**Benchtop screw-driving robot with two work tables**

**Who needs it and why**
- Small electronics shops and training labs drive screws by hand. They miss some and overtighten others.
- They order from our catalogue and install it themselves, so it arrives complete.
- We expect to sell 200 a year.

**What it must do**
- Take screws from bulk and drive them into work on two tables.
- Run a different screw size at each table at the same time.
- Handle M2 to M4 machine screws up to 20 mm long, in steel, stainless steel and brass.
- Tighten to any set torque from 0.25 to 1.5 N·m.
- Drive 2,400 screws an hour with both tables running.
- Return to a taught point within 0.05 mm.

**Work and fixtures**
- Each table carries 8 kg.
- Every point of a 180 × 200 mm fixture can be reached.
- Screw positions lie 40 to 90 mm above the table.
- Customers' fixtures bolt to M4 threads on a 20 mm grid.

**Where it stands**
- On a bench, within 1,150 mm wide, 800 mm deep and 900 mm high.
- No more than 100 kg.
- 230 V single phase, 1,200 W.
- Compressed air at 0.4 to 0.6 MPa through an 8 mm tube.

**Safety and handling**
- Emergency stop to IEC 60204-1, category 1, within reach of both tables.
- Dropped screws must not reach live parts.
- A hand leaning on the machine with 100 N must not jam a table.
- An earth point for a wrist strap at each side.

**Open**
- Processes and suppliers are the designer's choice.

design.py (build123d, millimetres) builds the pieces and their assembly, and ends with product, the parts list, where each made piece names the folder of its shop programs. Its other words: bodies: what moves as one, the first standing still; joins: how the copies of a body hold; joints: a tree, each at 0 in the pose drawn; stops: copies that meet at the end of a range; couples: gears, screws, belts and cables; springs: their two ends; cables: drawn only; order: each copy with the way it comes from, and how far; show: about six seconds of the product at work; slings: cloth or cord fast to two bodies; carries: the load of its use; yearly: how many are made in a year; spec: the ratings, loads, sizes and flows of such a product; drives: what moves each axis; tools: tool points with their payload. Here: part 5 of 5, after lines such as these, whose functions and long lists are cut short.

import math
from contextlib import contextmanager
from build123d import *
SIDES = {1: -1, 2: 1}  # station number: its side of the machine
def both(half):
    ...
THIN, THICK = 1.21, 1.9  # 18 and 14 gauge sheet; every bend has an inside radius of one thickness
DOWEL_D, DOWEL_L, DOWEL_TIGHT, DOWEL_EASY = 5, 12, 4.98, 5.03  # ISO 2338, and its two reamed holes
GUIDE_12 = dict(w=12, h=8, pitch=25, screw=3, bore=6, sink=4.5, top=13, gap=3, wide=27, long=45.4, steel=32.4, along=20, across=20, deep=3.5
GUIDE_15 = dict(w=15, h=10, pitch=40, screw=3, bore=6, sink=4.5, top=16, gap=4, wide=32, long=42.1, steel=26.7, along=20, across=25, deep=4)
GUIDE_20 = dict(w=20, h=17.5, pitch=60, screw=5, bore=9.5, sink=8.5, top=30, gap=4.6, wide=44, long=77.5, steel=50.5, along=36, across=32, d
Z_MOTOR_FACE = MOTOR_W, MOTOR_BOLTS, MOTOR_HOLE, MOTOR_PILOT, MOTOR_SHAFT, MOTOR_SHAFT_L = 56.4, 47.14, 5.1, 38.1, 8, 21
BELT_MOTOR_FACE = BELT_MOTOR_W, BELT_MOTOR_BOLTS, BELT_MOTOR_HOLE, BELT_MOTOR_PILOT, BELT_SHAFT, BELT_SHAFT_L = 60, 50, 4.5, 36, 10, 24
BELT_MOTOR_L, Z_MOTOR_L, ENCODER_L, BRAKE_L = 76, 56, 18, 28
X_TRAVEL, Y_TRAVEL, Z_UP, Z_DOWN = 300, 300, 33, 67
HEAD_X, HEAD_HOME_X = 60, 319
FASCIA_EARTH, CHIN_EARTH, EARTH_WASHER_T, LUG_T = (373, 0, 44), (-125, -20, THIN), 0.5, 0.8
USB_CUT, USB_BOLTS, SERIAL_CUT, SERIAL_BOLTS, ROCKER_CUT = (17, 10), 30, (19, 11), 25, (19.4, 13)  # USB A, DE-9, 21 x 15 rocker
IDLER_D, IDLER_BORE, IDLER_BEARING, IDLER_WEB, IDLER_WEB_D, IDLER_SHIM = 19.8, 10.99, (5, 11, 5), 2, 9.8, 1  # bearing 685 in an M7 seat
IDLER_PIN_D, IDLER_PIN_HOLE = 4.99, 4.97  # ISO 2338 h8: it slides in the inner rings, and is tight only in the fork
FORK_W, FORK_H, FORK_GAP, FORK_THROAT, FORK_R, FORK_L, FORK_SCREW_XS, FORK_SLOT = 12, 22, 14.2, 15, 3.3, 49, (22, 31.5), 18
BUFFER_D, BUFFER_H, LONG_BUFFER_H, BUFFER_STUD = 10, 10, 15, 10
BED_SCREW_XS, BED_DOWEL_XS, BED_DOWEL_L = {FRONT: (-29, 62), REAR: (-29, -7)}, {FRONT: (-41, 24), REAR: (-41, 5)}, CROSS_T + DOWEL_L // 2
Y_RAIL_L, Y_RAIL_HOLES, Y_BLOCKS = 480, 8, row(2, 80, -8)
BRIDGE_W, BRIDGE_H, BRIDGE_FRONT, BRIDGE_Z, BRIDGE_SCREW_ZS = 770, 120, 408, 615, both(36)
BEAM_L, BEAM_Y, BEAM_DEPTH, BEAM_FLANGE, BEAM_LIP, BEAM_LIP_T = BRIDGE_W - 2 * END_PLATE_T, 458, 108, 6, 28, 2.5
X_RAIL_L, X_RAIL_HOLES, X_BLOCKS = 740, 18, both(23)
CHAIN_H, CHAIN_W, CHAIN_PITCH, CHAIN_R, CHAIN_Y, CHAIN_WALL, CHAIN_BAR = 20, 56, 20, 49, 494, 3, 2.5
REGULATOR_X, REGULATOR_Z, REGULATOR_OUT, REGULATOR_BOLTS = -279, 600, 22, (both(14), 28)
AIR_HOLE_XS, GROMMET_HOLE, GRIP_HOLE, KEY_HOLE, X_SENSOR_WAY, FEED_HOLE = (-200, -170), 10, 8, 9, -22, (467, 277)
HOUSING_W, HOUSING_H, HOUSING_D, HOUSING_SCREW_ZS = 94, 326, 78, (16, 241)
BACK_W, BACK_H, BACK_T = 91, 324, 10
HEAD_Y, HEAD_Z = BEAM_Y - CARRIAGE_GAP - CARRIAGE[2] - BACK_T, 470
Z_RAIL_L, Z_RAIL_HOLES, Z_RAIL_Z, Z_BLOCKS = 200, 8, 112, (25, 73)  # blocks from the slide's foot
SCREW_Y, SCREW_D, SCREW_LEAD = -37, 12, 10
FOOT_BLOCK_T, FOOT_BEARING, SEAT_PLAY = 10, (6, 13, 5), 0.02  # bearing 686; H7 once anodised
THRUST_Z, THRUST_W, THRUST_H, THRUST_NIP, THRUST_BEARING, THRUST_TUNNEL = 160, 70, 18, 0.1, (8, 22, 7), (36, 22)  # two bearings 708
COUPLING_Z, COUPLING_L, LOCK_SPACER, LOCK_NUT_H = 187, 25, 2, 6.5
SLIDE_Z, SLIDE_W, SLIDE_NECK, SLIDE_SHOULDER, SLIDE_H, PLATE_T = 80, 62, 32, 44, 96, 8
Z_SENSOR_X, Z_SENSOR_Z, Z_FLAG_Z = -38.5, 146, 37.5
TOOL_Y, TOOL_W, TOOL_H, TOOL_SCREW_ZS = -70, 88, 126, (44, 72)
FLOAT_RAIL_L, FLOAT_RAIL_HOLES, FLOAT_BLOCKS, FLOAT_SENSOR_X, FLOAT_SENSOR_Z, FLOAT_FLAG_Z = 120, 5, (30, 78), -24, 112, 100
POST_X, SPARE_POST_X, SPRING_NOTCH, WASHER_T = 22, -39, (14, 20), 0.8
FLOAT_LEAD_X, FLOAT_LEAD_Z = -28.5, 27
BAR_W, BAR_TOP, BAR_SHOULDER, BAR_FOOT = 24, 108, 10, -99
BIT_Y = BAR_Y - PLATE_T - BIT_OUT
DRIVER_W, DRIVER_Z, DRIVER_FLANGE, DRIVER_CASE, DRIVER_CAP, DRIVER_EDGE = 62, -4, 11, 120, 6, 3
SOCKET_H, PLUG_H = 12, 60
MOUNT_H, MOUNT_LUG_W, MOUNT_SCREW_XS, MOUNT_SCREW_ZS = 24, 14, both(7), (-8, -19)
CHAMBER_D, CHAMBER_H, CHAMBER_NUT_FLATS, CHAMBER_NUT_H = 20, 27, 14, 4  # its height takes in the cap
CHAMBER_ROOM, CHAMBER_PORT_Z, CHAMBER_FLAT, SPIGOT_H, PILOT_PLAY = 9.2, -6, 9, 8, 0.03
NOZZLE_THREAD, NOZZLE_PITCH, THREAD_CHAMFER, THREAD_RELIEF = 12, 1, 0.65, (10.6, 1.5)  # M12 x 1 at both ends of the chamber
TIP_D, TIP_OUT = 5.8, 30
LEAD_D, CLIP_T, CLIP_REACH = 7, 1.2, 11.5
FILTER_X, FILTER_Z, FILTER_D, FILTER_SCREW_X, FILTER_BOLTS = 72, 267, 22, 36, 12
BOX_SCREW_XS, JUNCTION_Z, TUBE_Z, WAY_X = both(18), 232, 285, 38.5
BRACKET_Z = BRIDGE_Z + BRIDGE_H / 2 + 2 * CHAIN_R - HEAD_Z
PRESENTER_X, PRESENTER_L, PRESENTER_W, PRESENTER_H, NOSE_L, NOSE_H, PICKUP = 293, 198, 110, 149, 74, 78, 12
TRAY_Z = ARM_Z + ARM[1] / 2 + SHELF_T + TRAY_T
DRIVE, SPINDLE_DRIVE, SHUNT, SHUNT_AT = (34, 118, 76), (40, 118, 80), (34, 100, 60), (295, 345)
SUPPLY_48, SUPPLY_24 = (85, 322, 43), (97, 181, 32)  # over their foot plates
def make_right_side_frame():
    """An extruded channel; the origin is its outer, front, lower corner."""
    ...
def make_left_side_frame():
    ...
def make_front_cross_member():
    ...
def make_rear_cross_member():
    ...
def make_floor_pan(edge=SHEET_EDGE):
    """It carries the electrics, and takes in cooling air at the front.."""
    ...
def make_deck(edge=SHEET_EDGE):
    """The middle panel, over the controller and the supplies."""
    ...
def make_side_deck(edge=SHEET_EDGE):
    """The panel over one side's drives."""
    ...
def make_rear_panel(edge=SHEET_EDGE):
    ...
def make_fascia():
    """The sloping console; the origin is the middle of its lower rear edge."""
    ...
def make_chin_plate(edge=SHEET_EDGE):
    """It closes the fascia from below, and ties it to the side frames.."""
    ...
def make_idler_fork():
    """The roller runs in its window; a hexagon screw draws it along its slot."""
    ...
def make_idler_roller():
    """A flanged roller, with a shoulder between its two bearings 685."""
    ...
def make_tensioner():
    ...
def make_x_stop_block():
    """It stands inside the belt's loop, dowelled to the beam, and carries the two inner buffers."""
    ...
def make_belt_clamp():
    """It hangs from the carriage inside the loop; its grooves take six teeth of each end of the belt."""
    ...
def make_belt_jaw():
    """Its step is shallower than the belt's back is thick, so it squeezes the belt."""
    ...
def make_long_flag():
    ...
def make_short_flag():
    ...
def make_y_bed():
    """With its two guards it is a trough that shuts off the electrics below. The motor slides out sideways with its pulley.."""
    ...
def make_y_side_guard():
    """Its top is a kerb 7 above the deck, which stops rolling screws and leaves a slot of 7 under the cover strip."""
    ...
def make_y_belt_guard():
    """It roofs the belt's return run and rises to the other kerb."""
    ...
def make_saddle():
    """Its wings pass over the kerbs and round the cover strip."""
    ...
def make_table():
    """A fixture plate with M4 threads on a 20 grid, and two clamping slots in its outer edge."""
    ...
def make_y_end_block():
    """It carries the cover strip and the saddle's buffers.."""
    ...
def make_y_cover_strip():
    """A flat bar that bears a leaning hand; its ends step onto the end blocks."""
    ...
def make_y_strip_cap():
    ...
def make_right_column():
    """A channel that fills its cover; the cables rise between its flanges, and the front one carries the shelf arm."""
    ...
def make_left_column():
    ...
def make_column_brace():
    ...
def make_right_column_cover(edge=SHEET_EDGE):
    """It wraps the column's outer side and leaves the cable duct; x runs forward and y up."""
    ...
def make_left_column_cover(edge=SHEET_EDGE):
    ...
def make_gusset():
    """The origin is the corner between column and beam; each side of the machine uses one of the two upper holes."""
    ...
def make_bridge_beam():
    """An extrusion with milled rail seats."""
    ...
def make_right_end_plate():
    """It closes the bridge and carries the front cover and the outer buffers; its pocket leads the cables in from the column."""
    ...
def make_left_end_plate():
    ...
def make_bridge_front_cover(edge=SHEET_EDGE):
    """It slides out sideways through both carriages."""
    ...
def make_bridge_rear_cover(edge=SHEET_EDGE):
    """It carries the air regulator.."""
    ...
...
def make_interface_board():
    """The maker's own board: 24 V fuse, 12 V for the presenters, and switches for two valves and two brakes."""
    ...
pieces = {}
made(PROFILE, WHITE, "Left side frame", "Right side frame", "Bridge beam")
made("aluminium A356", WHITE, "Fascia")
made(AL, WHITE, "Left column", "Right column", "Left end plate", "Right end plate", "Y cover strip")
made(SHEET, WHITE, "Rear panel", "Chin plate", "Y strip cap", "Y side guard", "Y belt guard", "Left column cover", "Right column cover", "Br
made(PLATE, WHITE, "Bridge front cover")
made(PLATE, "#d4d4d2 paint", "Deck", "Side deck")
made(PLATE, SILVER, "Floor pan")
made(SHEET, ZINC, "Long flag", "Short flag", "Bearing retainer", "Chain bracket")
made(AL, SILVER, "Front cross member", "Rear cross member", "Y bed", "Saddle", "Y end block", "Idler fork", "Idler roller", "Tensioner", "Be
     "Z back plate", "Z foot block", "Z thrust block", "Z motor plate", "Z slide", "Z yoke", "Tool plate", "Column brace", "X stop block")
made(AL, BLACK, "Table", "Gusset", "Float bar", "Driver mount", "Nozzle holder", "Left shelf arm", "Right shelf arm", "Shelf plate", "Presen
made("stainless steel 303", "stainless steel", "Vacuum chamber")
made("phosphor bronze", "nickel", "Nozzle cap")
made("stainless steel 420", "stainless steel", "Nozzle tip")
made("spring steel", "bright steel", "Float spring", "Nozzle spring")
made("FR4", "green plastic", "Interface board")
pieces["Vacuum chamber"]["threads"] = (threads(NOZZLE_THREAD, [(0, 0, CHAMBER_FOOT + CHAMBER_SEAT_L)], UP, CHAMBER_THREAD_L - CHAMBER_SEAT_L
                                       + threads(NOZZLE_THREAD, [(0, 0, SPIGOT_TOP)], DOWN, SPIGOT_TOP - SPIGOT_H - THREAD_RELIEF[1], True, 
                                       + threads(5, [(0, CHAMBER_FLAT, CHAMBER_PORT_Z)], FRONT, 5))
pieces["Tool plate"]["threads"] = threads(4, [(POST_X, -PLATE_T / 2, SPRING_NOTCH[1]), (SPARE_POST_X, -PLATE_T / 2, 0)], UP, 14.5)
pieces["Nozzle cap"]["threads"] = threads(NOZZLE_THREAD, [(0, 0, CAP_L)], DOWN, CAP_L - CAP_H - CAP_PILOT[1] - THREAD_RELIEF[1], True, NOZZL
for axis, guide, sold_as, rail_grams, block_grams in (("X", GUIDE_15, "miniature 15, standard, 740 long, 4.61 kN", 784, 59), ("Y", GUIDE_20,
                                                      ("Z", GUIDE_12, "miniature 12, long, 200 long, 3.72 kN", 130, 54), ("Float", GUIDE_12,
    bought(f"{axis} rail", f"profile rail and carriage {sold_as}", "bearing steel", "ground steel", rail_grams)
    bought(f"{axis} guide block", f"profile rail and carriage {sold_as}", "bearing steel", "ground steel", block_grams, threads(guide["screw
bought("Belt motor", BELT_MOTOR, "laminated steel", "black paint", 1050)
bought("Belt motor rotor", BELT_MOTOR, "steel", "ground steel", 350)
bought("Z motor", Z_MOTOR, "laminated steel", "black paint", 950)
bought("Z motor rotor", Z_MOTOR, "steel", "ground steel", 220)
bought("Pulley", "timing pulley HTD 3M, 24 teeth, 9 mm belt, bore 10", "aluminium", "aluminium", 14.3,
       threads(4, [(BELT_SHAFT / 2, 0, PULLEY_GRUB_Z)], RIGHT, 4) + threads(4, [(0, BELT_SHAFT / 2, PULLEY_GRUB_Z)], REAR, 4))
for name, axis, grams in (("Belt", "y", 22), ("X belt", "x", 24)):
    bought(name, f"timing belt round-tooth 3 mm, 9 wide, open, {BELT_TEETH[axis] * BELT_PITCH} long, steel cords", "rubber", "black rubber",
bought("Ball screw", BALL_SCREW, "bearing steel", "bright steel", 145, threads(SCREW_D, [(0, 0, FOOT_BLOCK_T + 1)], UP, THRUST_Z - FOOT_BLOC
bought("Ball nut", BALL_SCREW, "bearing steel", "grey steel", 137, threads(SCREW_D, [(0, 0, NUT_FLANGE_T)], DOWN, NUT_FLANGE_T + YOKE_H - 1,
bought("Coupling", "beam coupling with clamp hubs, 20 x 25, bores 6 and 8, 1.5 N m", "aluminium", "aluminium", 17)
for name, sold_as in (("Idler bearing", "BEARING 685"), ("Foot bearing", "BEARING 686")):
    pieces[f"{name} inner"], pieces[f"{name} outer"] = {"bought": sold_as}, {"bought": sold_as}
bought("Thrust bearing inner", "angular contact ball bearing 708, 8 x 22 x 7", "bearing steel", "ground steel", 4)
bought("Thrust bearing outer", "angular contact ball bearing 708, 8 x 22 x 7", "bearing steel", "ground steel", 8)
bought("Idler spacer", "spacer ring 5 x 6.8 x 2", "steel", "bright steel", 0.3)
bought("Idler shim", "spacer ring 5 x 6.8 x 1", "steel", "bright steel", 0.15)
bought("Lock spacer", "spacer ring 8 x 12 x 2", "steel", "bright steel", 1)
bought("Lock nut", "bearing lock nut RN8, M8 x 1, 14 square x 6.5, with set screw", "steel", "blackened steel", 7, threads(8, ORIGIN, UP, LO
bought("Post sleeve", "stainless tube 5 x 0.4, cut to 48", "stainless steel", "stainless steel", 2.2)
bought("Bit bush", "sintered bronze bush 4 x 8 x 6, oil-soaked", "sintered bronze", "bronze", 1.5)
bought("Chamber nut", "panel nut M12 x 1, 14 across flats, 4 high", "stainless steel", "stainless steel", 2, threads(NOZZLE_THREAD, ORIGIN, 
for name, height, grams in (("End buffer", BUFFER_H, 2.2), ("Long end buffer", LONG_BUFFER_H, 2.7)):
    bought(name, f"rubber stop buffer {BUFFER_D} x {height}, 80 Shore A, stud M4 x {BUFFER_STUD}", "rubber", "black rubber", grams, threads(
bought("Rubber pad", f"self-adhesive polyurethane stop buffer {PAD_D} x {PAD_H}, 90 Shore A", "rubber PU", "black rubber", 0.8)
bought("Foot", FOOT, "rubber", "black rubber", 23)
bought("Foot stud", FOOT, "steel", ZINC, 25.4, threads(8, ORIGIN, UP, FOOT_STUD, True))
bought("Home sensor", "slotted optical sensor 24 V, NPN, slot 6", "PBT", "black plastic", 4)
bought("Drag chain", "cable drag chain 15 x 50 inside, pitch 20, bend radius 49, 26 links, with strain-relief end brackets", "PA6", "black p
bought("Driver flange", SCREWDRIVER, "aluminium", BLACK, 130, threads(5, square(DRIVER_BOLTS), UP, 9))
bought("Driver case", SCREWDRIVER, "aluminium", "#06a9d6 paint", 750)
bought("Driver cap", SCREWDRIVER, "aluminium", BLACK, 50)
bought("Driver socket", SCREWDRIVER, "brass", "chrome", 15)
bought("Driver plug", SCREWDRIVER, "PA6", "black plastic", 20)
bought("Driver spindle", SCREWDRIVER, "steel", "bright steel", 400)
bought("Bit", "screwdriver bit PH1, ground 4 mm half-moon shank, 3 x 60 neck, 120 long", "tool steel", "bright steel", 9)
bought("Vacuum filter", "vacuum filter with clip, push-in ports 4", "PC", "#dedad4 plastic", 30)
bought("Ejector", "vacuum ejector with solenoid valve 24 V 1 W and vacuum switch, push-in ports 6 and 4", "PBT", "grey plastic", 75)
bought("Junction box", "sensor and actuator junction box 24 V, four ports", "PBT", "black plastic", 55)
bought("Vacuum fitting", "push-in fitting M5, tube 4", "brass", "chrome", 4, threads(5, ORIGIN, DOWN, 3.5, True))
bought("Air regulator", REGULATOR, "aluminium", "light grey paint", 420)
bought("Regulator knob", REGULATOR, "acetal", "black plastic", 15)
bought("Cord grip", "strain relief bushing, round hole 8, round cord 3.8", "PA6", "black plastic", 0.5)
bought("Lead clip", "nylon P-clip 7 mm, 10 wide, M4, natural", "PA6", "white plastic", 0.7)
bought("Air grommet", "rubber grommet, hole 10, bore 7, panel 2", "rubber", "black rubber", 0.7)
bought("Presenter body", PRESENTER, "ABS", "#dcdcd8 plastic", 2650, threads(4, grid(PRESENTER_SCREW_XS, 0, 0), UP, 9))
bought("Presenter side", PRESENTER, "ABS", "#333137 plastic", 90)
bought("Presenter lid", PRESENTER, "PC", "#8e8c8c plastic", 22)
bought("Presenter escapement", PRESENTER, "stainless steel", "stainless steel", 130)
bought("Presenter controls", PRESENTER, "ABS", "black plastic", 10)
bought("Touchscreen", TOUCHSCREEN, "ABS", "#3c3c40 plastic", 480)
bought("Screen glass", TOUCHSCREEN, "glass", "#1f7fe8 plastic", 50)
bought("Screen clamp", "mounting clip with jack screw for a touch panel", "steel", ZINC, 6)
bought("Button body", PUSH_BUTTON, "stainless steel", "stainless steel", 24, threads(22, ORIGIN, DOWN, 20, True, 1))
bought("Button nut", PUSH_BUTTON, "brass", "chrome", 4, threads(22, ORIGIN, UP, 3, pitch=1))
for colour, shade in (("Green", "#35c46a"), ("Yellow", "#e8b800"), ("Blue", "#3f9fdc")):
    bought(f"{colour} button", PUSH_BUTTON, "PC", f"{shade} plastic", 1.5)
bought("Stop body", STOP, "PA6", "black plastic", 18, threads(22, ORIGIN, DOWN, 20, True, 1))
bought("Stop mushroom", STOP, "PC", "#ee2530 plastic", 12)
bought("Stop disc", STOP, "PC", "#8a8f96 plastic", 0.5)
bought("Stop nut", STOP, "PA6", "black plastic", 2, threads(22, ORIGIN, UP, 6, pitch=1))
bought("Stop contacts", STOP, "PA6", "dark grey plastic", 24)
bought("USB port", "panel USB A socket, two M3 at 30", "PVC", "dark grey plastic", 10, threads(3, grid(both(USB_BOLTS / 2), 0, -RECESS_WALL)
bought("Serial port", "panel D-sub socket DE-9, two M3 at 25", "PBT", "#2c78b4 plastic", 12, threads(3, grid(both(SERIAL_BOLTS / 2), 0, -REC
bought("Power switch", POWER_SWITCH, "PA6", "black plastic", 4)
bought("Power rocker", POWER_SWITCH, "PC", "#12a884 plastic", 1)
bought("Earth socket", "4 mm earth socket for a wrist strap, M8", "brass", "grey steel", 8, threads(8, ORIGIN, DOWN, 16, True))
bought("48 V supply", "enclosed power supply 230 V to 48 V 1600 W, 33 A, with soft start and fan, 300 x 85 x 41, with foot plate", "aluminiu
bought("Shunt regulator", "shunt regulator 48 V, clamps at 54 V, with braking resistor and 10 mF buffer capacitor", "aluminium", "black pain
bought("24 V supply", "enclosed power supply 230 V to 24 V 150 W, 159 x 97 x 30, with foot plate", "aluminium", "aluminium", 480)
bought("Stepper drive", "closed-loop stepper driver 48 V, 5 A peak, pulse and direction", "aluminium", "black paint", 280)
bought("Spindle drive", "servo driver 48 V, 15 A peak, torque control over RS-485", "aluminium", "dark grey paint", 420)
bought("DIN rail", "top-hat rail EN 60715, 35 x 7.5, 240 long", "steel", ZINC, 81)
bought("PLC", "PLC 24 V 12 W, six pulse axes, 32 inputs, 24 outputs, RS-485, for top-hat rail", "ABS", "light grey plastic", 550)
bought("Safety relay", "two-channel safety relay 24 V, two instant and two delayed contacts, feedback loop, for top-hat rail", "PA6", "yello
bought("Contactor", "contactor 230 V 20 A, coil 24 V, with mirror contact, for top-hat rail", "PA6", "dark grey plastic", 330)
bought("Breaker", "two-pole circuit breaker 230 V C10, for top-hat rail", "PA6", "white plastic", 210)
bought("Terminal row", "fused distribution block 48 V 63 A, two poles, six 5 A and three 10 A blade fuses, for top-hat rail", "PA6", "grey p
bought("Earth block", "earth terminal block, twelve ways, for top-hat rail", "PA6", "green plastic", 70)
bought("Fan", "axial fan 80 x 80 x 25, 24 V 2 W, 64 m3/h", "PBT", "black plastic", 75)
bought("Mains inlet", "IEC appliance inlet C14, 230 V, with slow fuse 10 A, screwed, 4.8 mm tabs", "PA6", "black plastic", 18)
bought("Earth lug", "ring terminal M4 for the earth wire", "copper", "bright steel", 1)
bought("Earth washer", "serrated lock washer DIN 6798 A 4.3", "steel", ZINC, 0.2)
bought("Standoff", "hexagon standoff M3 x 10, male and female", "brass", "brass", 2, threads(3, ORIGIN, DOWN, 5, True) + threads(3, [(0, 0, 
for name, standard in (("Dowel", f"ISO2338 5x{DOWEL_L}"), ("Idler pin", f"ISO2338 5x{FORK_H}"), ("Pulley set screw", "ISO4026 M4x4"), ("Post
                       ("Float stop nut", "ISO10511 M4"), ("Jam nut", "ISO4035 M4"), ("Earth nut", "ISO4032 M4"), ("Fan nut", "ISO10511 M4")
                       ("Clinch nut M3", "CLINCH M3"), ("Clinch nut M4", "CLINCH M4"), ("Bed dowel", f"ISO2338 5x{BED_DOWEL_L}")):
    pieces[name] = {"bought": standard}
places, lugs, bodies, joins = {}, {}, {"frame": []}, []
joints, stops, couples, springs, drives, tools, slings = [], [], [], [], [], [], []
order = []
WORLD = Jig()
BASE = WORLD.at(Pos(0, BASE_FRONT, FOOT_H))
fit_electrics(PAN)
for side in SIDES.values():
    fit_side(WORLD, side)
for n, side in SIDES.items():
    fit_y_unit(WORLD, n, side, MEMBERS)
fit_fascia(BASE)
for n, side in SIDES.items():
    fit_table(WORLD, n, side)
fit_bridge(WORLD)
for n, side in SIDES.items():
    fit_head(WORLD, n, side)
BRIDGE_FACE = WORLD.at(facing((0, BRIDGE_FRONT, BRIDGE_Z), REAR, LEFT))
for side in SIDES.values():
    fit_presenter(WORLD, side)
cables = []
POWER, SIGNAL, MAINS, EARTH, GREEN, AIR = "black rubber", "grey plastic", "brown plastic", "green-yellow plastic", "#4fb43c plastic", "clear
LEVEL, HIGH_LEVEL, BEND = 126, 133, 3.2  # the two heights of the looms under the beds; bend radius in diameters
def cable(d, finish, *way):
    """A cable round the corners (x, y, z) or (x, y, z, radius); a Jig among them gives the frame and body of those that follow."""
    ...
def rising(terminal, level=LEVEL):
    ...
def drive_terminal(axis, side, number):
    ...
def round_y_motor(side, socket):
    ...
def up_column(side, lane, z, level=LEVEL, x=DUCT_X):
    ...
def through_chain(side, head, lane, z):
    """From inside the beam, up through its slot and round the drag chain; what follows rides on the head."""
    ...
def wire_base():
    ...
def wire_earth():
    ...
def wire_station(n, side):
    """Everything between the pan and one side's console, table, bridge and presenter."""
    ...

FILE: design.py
def wire_head(n, side):
    """Everything that goes through one drag chain, and the leads and tubes on its head."""
    head = WORLD.at(Pos(side * HEAD_X, HEAD_Y, HEAD_Z), f"head {n}")
    slide, driver = head.at(body=f"slide {n}"), head.at(body=f"driver {n}")
    beam_z, top, ports = BRIDGE_Z + (21 if side > 0 else -29), BRACKET_Z + CHAIN_H / 2, BACK_T + BOX_D + 4

    def to_head(start, duct_lane, lane, inward, level=LEVEL):
        return [*start, *up_column(side, duct_lane, beam_z, level), *through_chain(side, head, lane, beam_z), (-side * inward, lane - HEAD_Y, top)]

    for d, finish, number, duct_lane, lane, pin in ((6, POWER, 3, 471, 474, 8), (5, SIGNAL, 4, 477, 483, 15)):
        cable(d, finish, *to_head(rising(drive_terminal("z", side, number)), duct_lane, lane, pin), (-side * pin, SCREW_Y + MOTOR_W / 2, top))
    cable(5, SIGNAL, *to_head(round_y_motor(side, f"head {n}"), 485.6, 502, 43, HIGH_LEVEL), (-side * 43, 70, top), (-side * 36, 70, JUNCTION_Z), (-side * 36, ports, JUNCTION_Z))
    clip_x, clip_z = side * ((HOUSING_W + LEAD_D) / 2 + CLIP_T), HOUSING_SCREW_ZS[1] + CLIP_REACH
    loop = [(clip_x, -24, clip_z, 28), (66, -62, 334, 24), driver, (0, -125, 300, 45)] if side > 0 else [(clip_x, -36, clip_z, 26), (-102, -90, 312), driver, (-4, -132, 248, 45)]
    cable(LEAD_D, GREEN, *to_head(rising(drive_terminal("spindle", side, 4), HIGH_LEVEL), 492, 513, 43, HIGH_LEVEL), (-side * 43, 118, clip_z), (clip_x, 55, clip_z), *loop,
          (0, BIT_Y, DRIVER_Z + DRIVER_TOP + SOCKET_H + PLUG_H + 4), (0, BIT_Y, DRIVER_Z + DRIVER_TOP + 4))
    outlet_y, hole_x = BEAM_Y + BEAM_DEPTH + THICK + REGULATOR_OUT + 10 * (n - 1), AIR_HOLE_XS[n - 1]
    cable(6, AIR, (REGULATOR_X + 42, outlet_y, REGULATOR_Z), (hole_x, outlet_y, REGULATOR_Z), (hole_x, 482 + 10 * n, REGULATOR_Z), *through_chain(side, head, 492, REGULATOR_Z - 6 * side),
          (-side * 36, 492 - HEAD_Y, top), (-side * 36, ports + 21, top), (-side * 36, ports + 21, FILTER_Z), (-side * 36, ports, FILTER_Z))
    bowl = head.at(Pos(side * FILTER_X, BACK_T + FILTER_YS[1], FILTER_Z))
    cable(4, AIR, head, (side * 23, BACK_T + BOX_D, FILTER_Z - 6), (side * 23, 47, FILTER_Z - 6), bowl, (0, 17, -5), (0, 0, -5))
    way, port_z = side * WAY_X, BAR_FOOT + CHAMBER_PORT_Z
    cable(4, AIR, bowl, (0, 0, 5), (0, 17, 5), head, (way, 47, TUBE_Z), (way, -13, TUBE_Z), (way, -13, 185), (way, -38.7, 185), slide, (way, -38.7, 275), (way, -64.4, 275),
          (way, -62, -30), driver, (0, -62, -56), (0, -84, port_z), (0, BIT_Y + CHAMBER_FLAT + FITTING_L, port_z))
    cable(4, SIGNAL, head, (0, ports - 1, FILTER_Z), (0, ports + 14, FILTER_Z), (side * 36, ports + 14, JUNCTION_Z), (side * 36, ports, JUNCTION_Z))
    cable(2.5, SIGNAL, head, (1.5 - WAY_X, -5.2, Z_SENSOR_Z + 3), (1.5 - WAY_X, -8, JUNCTION_Z), (1.5 - WAY_X, BACK_T, JUNCTION_Z))
    lead_y = TOOL_Y - PLATE_T - 9
    cable(2.5, SIGNAL, slide, (FLOAT_LEAD_X, lead_y, FLOAT_SENSOR_Z - 3), (FLOAT_LEAD_X, lead_y, FLOAT_LEAD_Z), (FLOAT_LEAD_X, -56, FLOAT_LEAD_Z), (-43.5, -50, FLOAT_LEAD_Z), (-43.5, -50, 265), (-43.5, -31, 265),
          head, (-43.5, -31, 175), (-43.5, -12, 175), (-1.5 - WAY_X, -9, JUNCTION_Z), (-1.5 - WAY_X, BACK_T, JUNCTION_Z))


wire_base()
wire_earth()
for n, side in SIDES.items():
    wire_station(n, side)
    wire_head(n, side)


def copies(name, piece):
    return [place * piece for place in places[name]]


if __name__ == "__main__":
    assembly = Compound(children=[
        *copies("Floor pan", make_floor_pan()),  # Floor pan
        *copies("Interface board", make_interface_board()),  # Interface board
        *copies("Left side frame", make_left_side_frame()),  # Left side frame
        *copies("Column brace", make_column_brace()),  # Column brace
        *copies("Left column", make_left_column()),  # Left column
        *copies("Right column", make_right_column()),  # Right column
        *copies("Right side frame", make_right_side_frame()),  # Right side frame
        *copies("Front cross member", make_front_cross_member()),  # Front cross member
        *copies("Rear cross member", make_rear_cross_member()),  # Rear cross member
        *copies("Y bed", make_y_bed()),  # Y bed
        *copies("Y side guard", make_y_side_guard()),  # Y side guard
        *copies("Y belt guard", make_y_belt_guard()),  # Y belt guard
        *copies("Idler fork", make_idler_fork()),  # Idler fork
        *copies("Idler roller", make_idler_roller()),  # Idler roller
        *copies("Tensioner", make_tensioner()),  # Tensioner
        *copies("Belt clamp", make_belt_clamp()),  # Belt clamp
        *copies("Belt jaw", make_belt_jaw()),  # Belt jaw
        *copies("Fascia", make_fascia()),  # Fascia
        *copies("Chin plate", make_chin_plate()),  # Chin plate
        *copies("Rear panel", make_rear_panel()),  # Rear panel
        *copies("Deck", make_deck()),  # Deck
        *copies("Side deck", make_side_deck()),  # Side deck
        *copies("Saddle", make_saddle()),  # Saddle
        *copies("Long flag", make_long_flag()),  # Long flag
        *copies("Y end block", make_y_end_block()),  # Y end block
        *copies("Y cover strip", make_y_cover_strip()),  # Y cover strip
        *copies("Y strip cap", make_y_strip_cap()),  # Y strip cap
        *copies("Table", make_table()),  # Table
        *copies("Bridge beam", make_bridge_beam()),  # Bridge beam
        *copies("X stop block", make_x_stop_block()),  # X stop block
        *copies("X carriage", make_x_carriage()),  # X carriage
        *copies("Gusset", make_gusset()),  # Gusset
        *copies("Left end plate", make_left_end_plate()),  # Left end plate
        *copies("Left column cover", make_left_column_cover()),  # Left column cover
        *copies("Right end plate", make_right_end_plate()),  # Right end plate
        *copies("Right column cover", make_right_column_cover()),  # Right column cover
        *copies("Bridge rear cover", make_bridge_rear_cover()),  # Bridge rear cover
        *copies("Z back plate", make_z_back_plate()),  # Z back plate
        *copies("Z slide", make_z_slide()),  # Z slide
        *copies("Short flag", make_short_flag()),  # Short flag
        *copies("Z thrust block", make_z_thrust_block()),  # Z thrust block
        *copies("Bearing retainer", make_bearing_retainer()),  # Bearing retainer
        *copies("Z yoke", make_z_yoke()),  # Z yoke
        *copies("Z foot block", make_z_foot_block()),  # Z foot block
        *copies("Z motor plate", make_z_motor_plate()),  # Z motor plate
        *copies("Chain bracket", make_chain_bracket()),  # Chain bracket
        *copies("Tool plate", make_tool_plate()),  # Tool plate
        *copies("Float bar", make_float_bar()),  # Float bar
        *copies("Driver mount", make_driver_mount()),  # Driver mount
        *copies("Nozzle holder", make_nozzle_holder()),  # Nozzle holder
        *copies("Vacuum chamber", make_vacuum_chamber()),  # Vacuum chamber
        *copies("Nozzle tip", make_nozzle_tip()),  # Nozzle tip
        *copies("Nozzle spring", make_nozzle_spring()),  # Nozzle spring
        *copies("Nozzle cap", make_nozzle_cap()),  # Nozzle cap
        *copies("Float spring", make_float_spring()),  # Float spring
        *copies("Z housing", make_z_housing()),  # Z housing
        *copies("Bridge front cover", make_bridge_front_cover()),  # Bridge front cover
        *copies("Left shelf arm", make_left_shelf_arm()),  # Left shelf arm
        *copies("Right shelf arm", make_right_shelf_arm()),  # Right shelf arm
        *copies("Shelf plate", make_shelf_plate()),  # Shelf plate
        *copies("Presenter tray", make_presenter_tray()),  # Presenter tray
        *copies("Tray tab", make_tray_tab()),  # Tray tab
        *copies("Tray end stop", make_tray_end_stop()),  # Tray end stop
        *copies("Clinch nut M4", make_clinch_nut(4)),  # Clinch nut M4
        *copies("Clinch nut M3", make_clinch_nut(3)),  # Clinch nut M3
        *copies("48 V supply", make_pan_unit(SUPPLY_48)),  # 48 V supply
        *copies("24 V supply", make_pan_unit(SUPPLY_24)),  # 24 V supply
        *copies("Shunt regulator", make_pan_unit(SHUNT, True)),  # Shunt regulator
        *copies("Spindle drive", make_pan_unit(SPINDLE_DRIVE, True)),  # Spindle drive
        *copies("Stepper drive", make_pan_unit(DRIVE, True)),  # Stepper drive
        *copies("DIN rail", make_din_rail()),  # DIN rail
        *copies("Earth block", make_din_unit("Earth block")),  # Earth block
        *copies("PLC", make_din_unit("PLC")),  # PLC
        *copies("Safety relay", make_din_unit("Safety relay")),  # Safety relay
        *copies("Contactor", make_din_unit("Contactor")),  # Contactor
        *copies("Breaker", make_din_unit("Breaker")),  # Breaker
        *copies("Terminal row", make_din_unit("Terminal row")),  # Terminal row
        *copies("Standoff", make_standoff()),  # Standoff
        *copies("Earth washer", ring(4.3, 8, EARTH_WASHER_T)),  # Earth washer
        *copies("Earth lug", make_earth_lug()),  # Earth lug
        *copies("Dowel", make_dowel(DOWEL_L)),  # Dowel
        *copies("Bed dowel", make_dowel(BED_DOWEL_L)),  # Bed dowel
        *copies("Earth socket", make_earth_socket()),  # Earth socket
        *copies("Foot", make_foot()),  # Foot
        *copies("Foot stud", make_foot_stud()),  # Foot stud
        *copies("Belt motor", make_stepper(BELT_MOTOR_FACE, BELT_MOTOR_L)),  # Belt motor
        *copies("Belt motor rotor", make_stepper_rotor(BELT_MOTOR_FACE, BELT_MOTOR_L)),  # Belt motor rotor
        *copies("Pulley", make_pulley()),  # Pulley
        *copies("Pulley set screw", make_set_screw(4, 4)),  # Pulley set screw
        *copies("Idler bearing inner", make_inner_ring(*IDLER_BEARING)),  # Idler bearing inner
        *copies("Idler bearing outer", make_outer_ring(*IDLER_BEARING)),  # Idler bearing outer
        *copies("Idler shim", ring(5.05, 6.8, IDLER_SHIM)),  # Idler shim
        *copies("Idler spacer", ring(5.05, 6.8, IDLER_WEB)),  # Idler spacer
        *copies("Idler pin", make_dowel(FORK_H, IDLER_PIN_D)),  # Idler pin
        *copies("Fork washer", ring(4.3, 9, WASHER_T)),  # Fork washer
        *copies("Belt", make_belt("y")),  # Belt
        *copies("X belt", make_belt("x")),  # X belt
        *copies("Y rail", make_rail(GUIDE_20, Y_RAIL_L, Y_RAIL_HOLES)),  # Y rail
        *copies("Home sensor", make_slot_sensor()),  # Home sensor
        *copies("Y guide block", make_guide_block(GUIDE_20)),  # Y guide block
        *copies("USB port", make_panel_port(USB_CUT, USB_BOLTS)),  # USB port
        *copies("Serial port", make_panel_port(SERIAL_CUT, SERIAL_BOLTS)),  # Serial port
        *copies("Power switch", make_power_switch()),  # Power switch
        *copies("Power rocker", make_power_rocker()),  # Power rocker
        *copies("Button body", make_button_body()),  # Button body
        *copies("Blue button", make_button_cap()),  # Blue button
        *copies("Button nut", make_nut(22, 25, 3)),  # Button nut
        *copies("Yellow button", make_button_cap()),  # Yellow button
        *copies("Green button", make_button_cap()),  # Green button
        *copies("Stop body", make_stop_body()),  # Stop body
        *copies("Stop mushroom", make_stop_mushroom()),  # Stop mushroom
        *copies("Stop disc", make_stop_disc()),  # Stop disc
        *copies("Stop nut", make_nut(22, 27, 6)),  # Stop nut
        *copies("Stop contacts", make_stop_contacts()),  # Stop contacts
        *copies("Touchscreen", make_touchscreen()),  # Touchscreen
        *copies("Screen glass", make_screen_glass()),  # Screen glass
        *copies("Screen clamp", make_screen_clamp()),  # Screen clamp
        *copies("Earth nut", make_nut(4, 7, 3.2)),  # Earth nut
        *copies("Fan", make_fan()),  # Fan
        *copies("Fan nut", make_nut(4, 7, 5)),  # Fan nut
        *copies("Mains inlet", make_mains_inlet()),  # Mains inlet
        *copies("Inlet nut", make_nut(3, 5.5, 4)),  # Inlet nut
        *copies("End buffer", make_end_buffer()),  # End buffer
        *copies("Long end buffer", make_end_buffer(LONG_BUFFER_H)),  # Long end buffer
        *copies("Rubber pad", make_rubber_pad()),  # Rubber pad
        *copies("X rail", make_rail(GUIDE_15, X_RAIL_L, X_RAIL_HOLES)),  # X rail
        *copies("X guide block", make_guide_block(GUIDE_15)),  # X guide block
        *copies("Cord grip", make_cord_grip()),  # Cord grip
        *copies("Air grommet", make_air_grommet()),  # Air grommet
        *copies("Air regulator", make_regulator()),  # Air regulator
        *copies("Regulator knob", make_regulator_knob()),  # Regulator knob
        *copies("Z rail", make_rail(GUIDE_12, Z_RAIL_L, Z_RAIL_HOLES)),  # Z rail
        *copies("Z guide block", make_guide_block(GUIDE_12)),  # Z guide block
        *copies("Thrust bearing inner", make_inner_ring(*THRUST_BEARING)),  # Thrust bearing inner
        *copies("Thrust bearing outer", make_outer_ring(*THRUST_BEARING)),  # Thrust bearing outer
        *copies("Ball screw", make_ball_screw()),  # Ball screw
        *copies("Ball nut", make_ball_nut()),  # Ball nut
        *copies("Lock spacer", ring(8.05, 12, LOCK_SPACER)),  # Lock spacer
        *copies("Lock nut", make_lock_nut()),  # Lock nut
        *copies("Foot bearing inner", make_inner_ring(*FOOT_BEARING)),  # Foot bearing inner
        *copies("Foot bearing outer", make_outer_ring(*FOOT_BEARING)),  # Foot bearing outer
        *copies("Coupling", make_coupling()),  # Coupling
        *copies("Z motor", make_stepper(Z_MOTOR_FACE, Z_MOTOR_L, BRAKE_L)),  # Z motor
        *copies("Z motor rotor", make_stepper_rotor(Z_MOTOR_FACE, Z_MOTOR_L, BRAKE_L)),  # Z motor rotor
        *copies("Junction box", make_junction_box()),  # Junction box
        *copies("Ejector", make_ejector()),  # Ejector
        *copies("Vacuum filter", make_vacuum_filter()),  # Vacuum filter
        *copies("Float rail", make_rail(GUIDE_12, FLOAT_RAIL_L, FLOAT_RAIL_HOLES)),  # Float rail
        *copies("Float guide block", make_guide_block(GUIDE_12)),  # Float guide block
        *copies("Bit bush", make_bit_bush()),  # Bit bush
        *copies("Chamber nut", make_nut(NOZZLE_THREAD, CHAMBER_NUT_FLATS, CHAMBER_NUT_H)),  # Chamber nut
        *copies("Vacuum fitting", make_vacuum_fitting()),  # Vacuum fitting
        *copies("Float stop nut", make_nut(4, 7, 5)),  # Float stop nut
        *copies("Post washer", ring(4.3, 9, WASHER_T)),  # Post washer
        *copies("Post sleeve", ring(4.2, 5, SPRING_NOTCH[1] + MOUNT_H - DRIVER_Z)),  # Post sleeve
        *copies("Jam nut", make_nut(4, 7, 2.2)),  # Jam nut
        *copies("Driver case", make_driver_case()),  # Driver case
        *copies("Driver flange", make_driver_flange()),  # Driver flange
        *copies("Driver cap", make_driver_cap()),  # Driver cap
        *copies("Driver socket", make_driver_socket()),  # Driver socket
        *copies("Driver spindle", make_driver_spindle()),  # Driver spindle
        *copies("Bit", make_bit()),  # Bit
        *copies("Driver plug", make_driver_plug()),  # Driver plug
        *copies("Lead clip", make_lead_clip()),  # Lead clip
        *copies("Drag chain", make_drag_chain()),  # Drag chain
        *copies("Presenter side", make_presenter_side()),  # Presenter side
        *copies("Presenter body", make_presenter_body()),  # Presenter body
        *copies("Presenter lid", make_presenter_lid()),  # Presenter lid
        *copies("Presenter escapement", make_presenter_escapement()),  # Presenter escapement
        *copies("Presenter controls", make_presenter_controls()),  # Presenter controls
        *copies("Button screw M3x8", make_button_screw(3, 8)),  # Button screw M3x8

        *copies("Button screw M4x8", make_button_screw(4, 8)),  # Button screw M4x8
        *copies("Button screw M4x10", make_button_screw(4, 10)),  # Button screw M4x10
        *copies("Button screw M4x12", make_button_screw(4, 12)),  # Button screw M4x12
        *copies("Button screw M4x16", make_button_screw(4, 16)),  # Button screw M4x16
        *copies("Button screw M4x35", make_button_screw(4, 35)),  # Button screw M4x35
        *copies("Cap screw M3x6", make_cap_screw(3, 6)),  # Cap screw M3x6
        *copies("Cap screw M3x8", make_cap_screw(3, 8)),  # Cap screw M3x8
        *copies("Cap screw M3x10", make_cap_screw(3, 10)),  # Cap screw M3x10
        *copies("Cap screw M3x12", make_cap_screw(3, 12)),  # Cap screw M3x12
        *copies("Cap screw M3x25", make_cap_screw(3, 25)),  # Cap screw M3x25
        *copies("Cap screw M4x6", make_cap_screw(4, 6)),  # Cap screw M4x6
        *copies("Cap screw M4x8", make_cap_screw(4, 8)),  # Cap screw M4x8
        *copies("Cap screw M4x10", make_cap_screw(4, 10)),  # Cap screw M4x10
        *copies("Cap screw M4x12", make_cap_screw(4, 12)),  # Cap screw M4x12
        *copies("Cap screw M4x16", make_cap_screw(4, 16)),  # Cap screw M4x16
        *copies("Cap screw M4x20", make_cap_screw(4, 20)),  # Cap screw M4x20
        *copies("Cap screw M4x25", make_cap_screw(4, 25)),  # Cap screw M4x25
        *copies("Cap screw M4x30", make_cap_screw(4, 30)),  # Cap screw M4x30
        *copies("Cap screw M4x45", make_cap_screw(4, 45)),  # Cap screw M4x45
        *copies("Cap screw M4x50", make_cap_screw(4, 50)),  # Cap screw M4x50
        *copies("Cap screw M5x10", make_cap_screw(5, 10)),  # Cap screw M5x10
        *copies("Cap screw M5x12", make_cap_screw(5, 12)),  # Cap screw M5x12
        *copies("Cap screw M5x16", make_cap_screw(5, 16)),  # Cap screw M5x16
        *copies("Cap screw M5x25", make_cap_screw(5, 25)),  # Cap screw M5x25
        *copies("Cap screw M5x30", make_cap_screw(5, 30)),  # Cap screw M5x30
        *copies("Cap screw M6x16", make_cap_screw(6, 16)),  # Cap screw M6x16
        *copies("Cap screw M8x20", make_cap_screw(8, 20)),  # Cap screw M8x20
        *copies("Cap screw M8x25", make_cap_screw(8, 25)),  # Cap screw M8x25
        *copies("Cap screw M8x40", make_cap_screw(8, 40)),  # Cap screw M8x40
        *copies("Hex screw M4x20", make_hex_screw(4, 20)),  # Hex screw M4x20
        *copies("Hex screw M4x80", make_hex_screw(4, 80)),  # Hex screw M4x80
        *copies("Sunk screw M3x10", make_sunk_screw(3, 10)),  # Sunk screw M3x10
        *copies("Sunk screw M5x16", make_sunk_screw(5, 16)),  # Sunk screw M5x16
        *copies("Sunk screw M5x20", make_sunk_screw(5, 20)),  # Sunk screw M5x20
    ])

NOZZLE_Z = HEAD_Z + BAR_FOOT - CHAMBER_H - TIP_OUT
PICK_X, PICK_Z = PRESENTER_X + PICKUP - HEAD_X, TRAY_Z + NOSE_H + 5.5 - NOZZLE_Z
CARRY_Z = Z_UP - 1  # a screw of 25 is lifted clear of the presenter


def twin(**moves):
    """The same move on both stations."""
    return {f"{axis}{n}": value for axis, value in moves.items() for n in SIDES}


product = {
    "name": "Benchtop twin-head, twin-table vacuum screw-driving robot",
    "yearly": 200,
    "pieces": pieces,
    "bodies": bodies,
    "joins": joins,
    "joints": joints,
    "stops": stops,
    "couples": couples,
    "springs": springs,
    "slings": slings,
    "drives": drives,
    "tools": tools,
    "cables": cables,
    "order": order,
    "carries": [{"on": [f"Table-{n}"], "newtons": 130} for n in SIDES],
    "show": [
        {"move": twin(z=CARRY_Z), "seconds": 0.4},
        {"move": twin(x=PICK_X) | {"y1": 200, "y2": 80}, "seconds": 1.1},
        {"move": twin(z=PICK_Z), "seconds": 0.4},
        {"move": twin(z=CARRY_Z), "seconds": 0.4},
        {"move": {"x1": 70, "x2": 150}, "seconds": 0.8},
        {"move": twin(z=15 - Z_DOWN), "seconds": 0.6},
        {"move": twin(z=2 - Z_DOWN, spindle=1440, nozzle=1.5, float=5), "seconds": 1.0},
        {"move": twin(z=CARRY_Z, nozzle=0, float=0), "seconds": 0.6},
        {"move": {"x1": 150, "x2": 70, "y1": 80, "y2": 200}, "seconds": 0.7},
        {"move": twin(x=0, y=0, z=0), "seconds": 0.9},
    ],
    "spec": {"grams": 88000, "volts": 230, "watts": 1200,
             "flows": [{"of": "air", "bar": 0.6, "bore": 1.5, "in": [x, HEAD_Y + BIT_Y, NOZZLE_Z + 0.5], "out": [x, HEAD_Y + BIT_Y + CHAMBER_FLAT + FITTING_L - 2, HEAD_Z + BAR_FOOT + CHAMBER_PORT_Z]}
                       for x in both(HEAD_X)]},
}
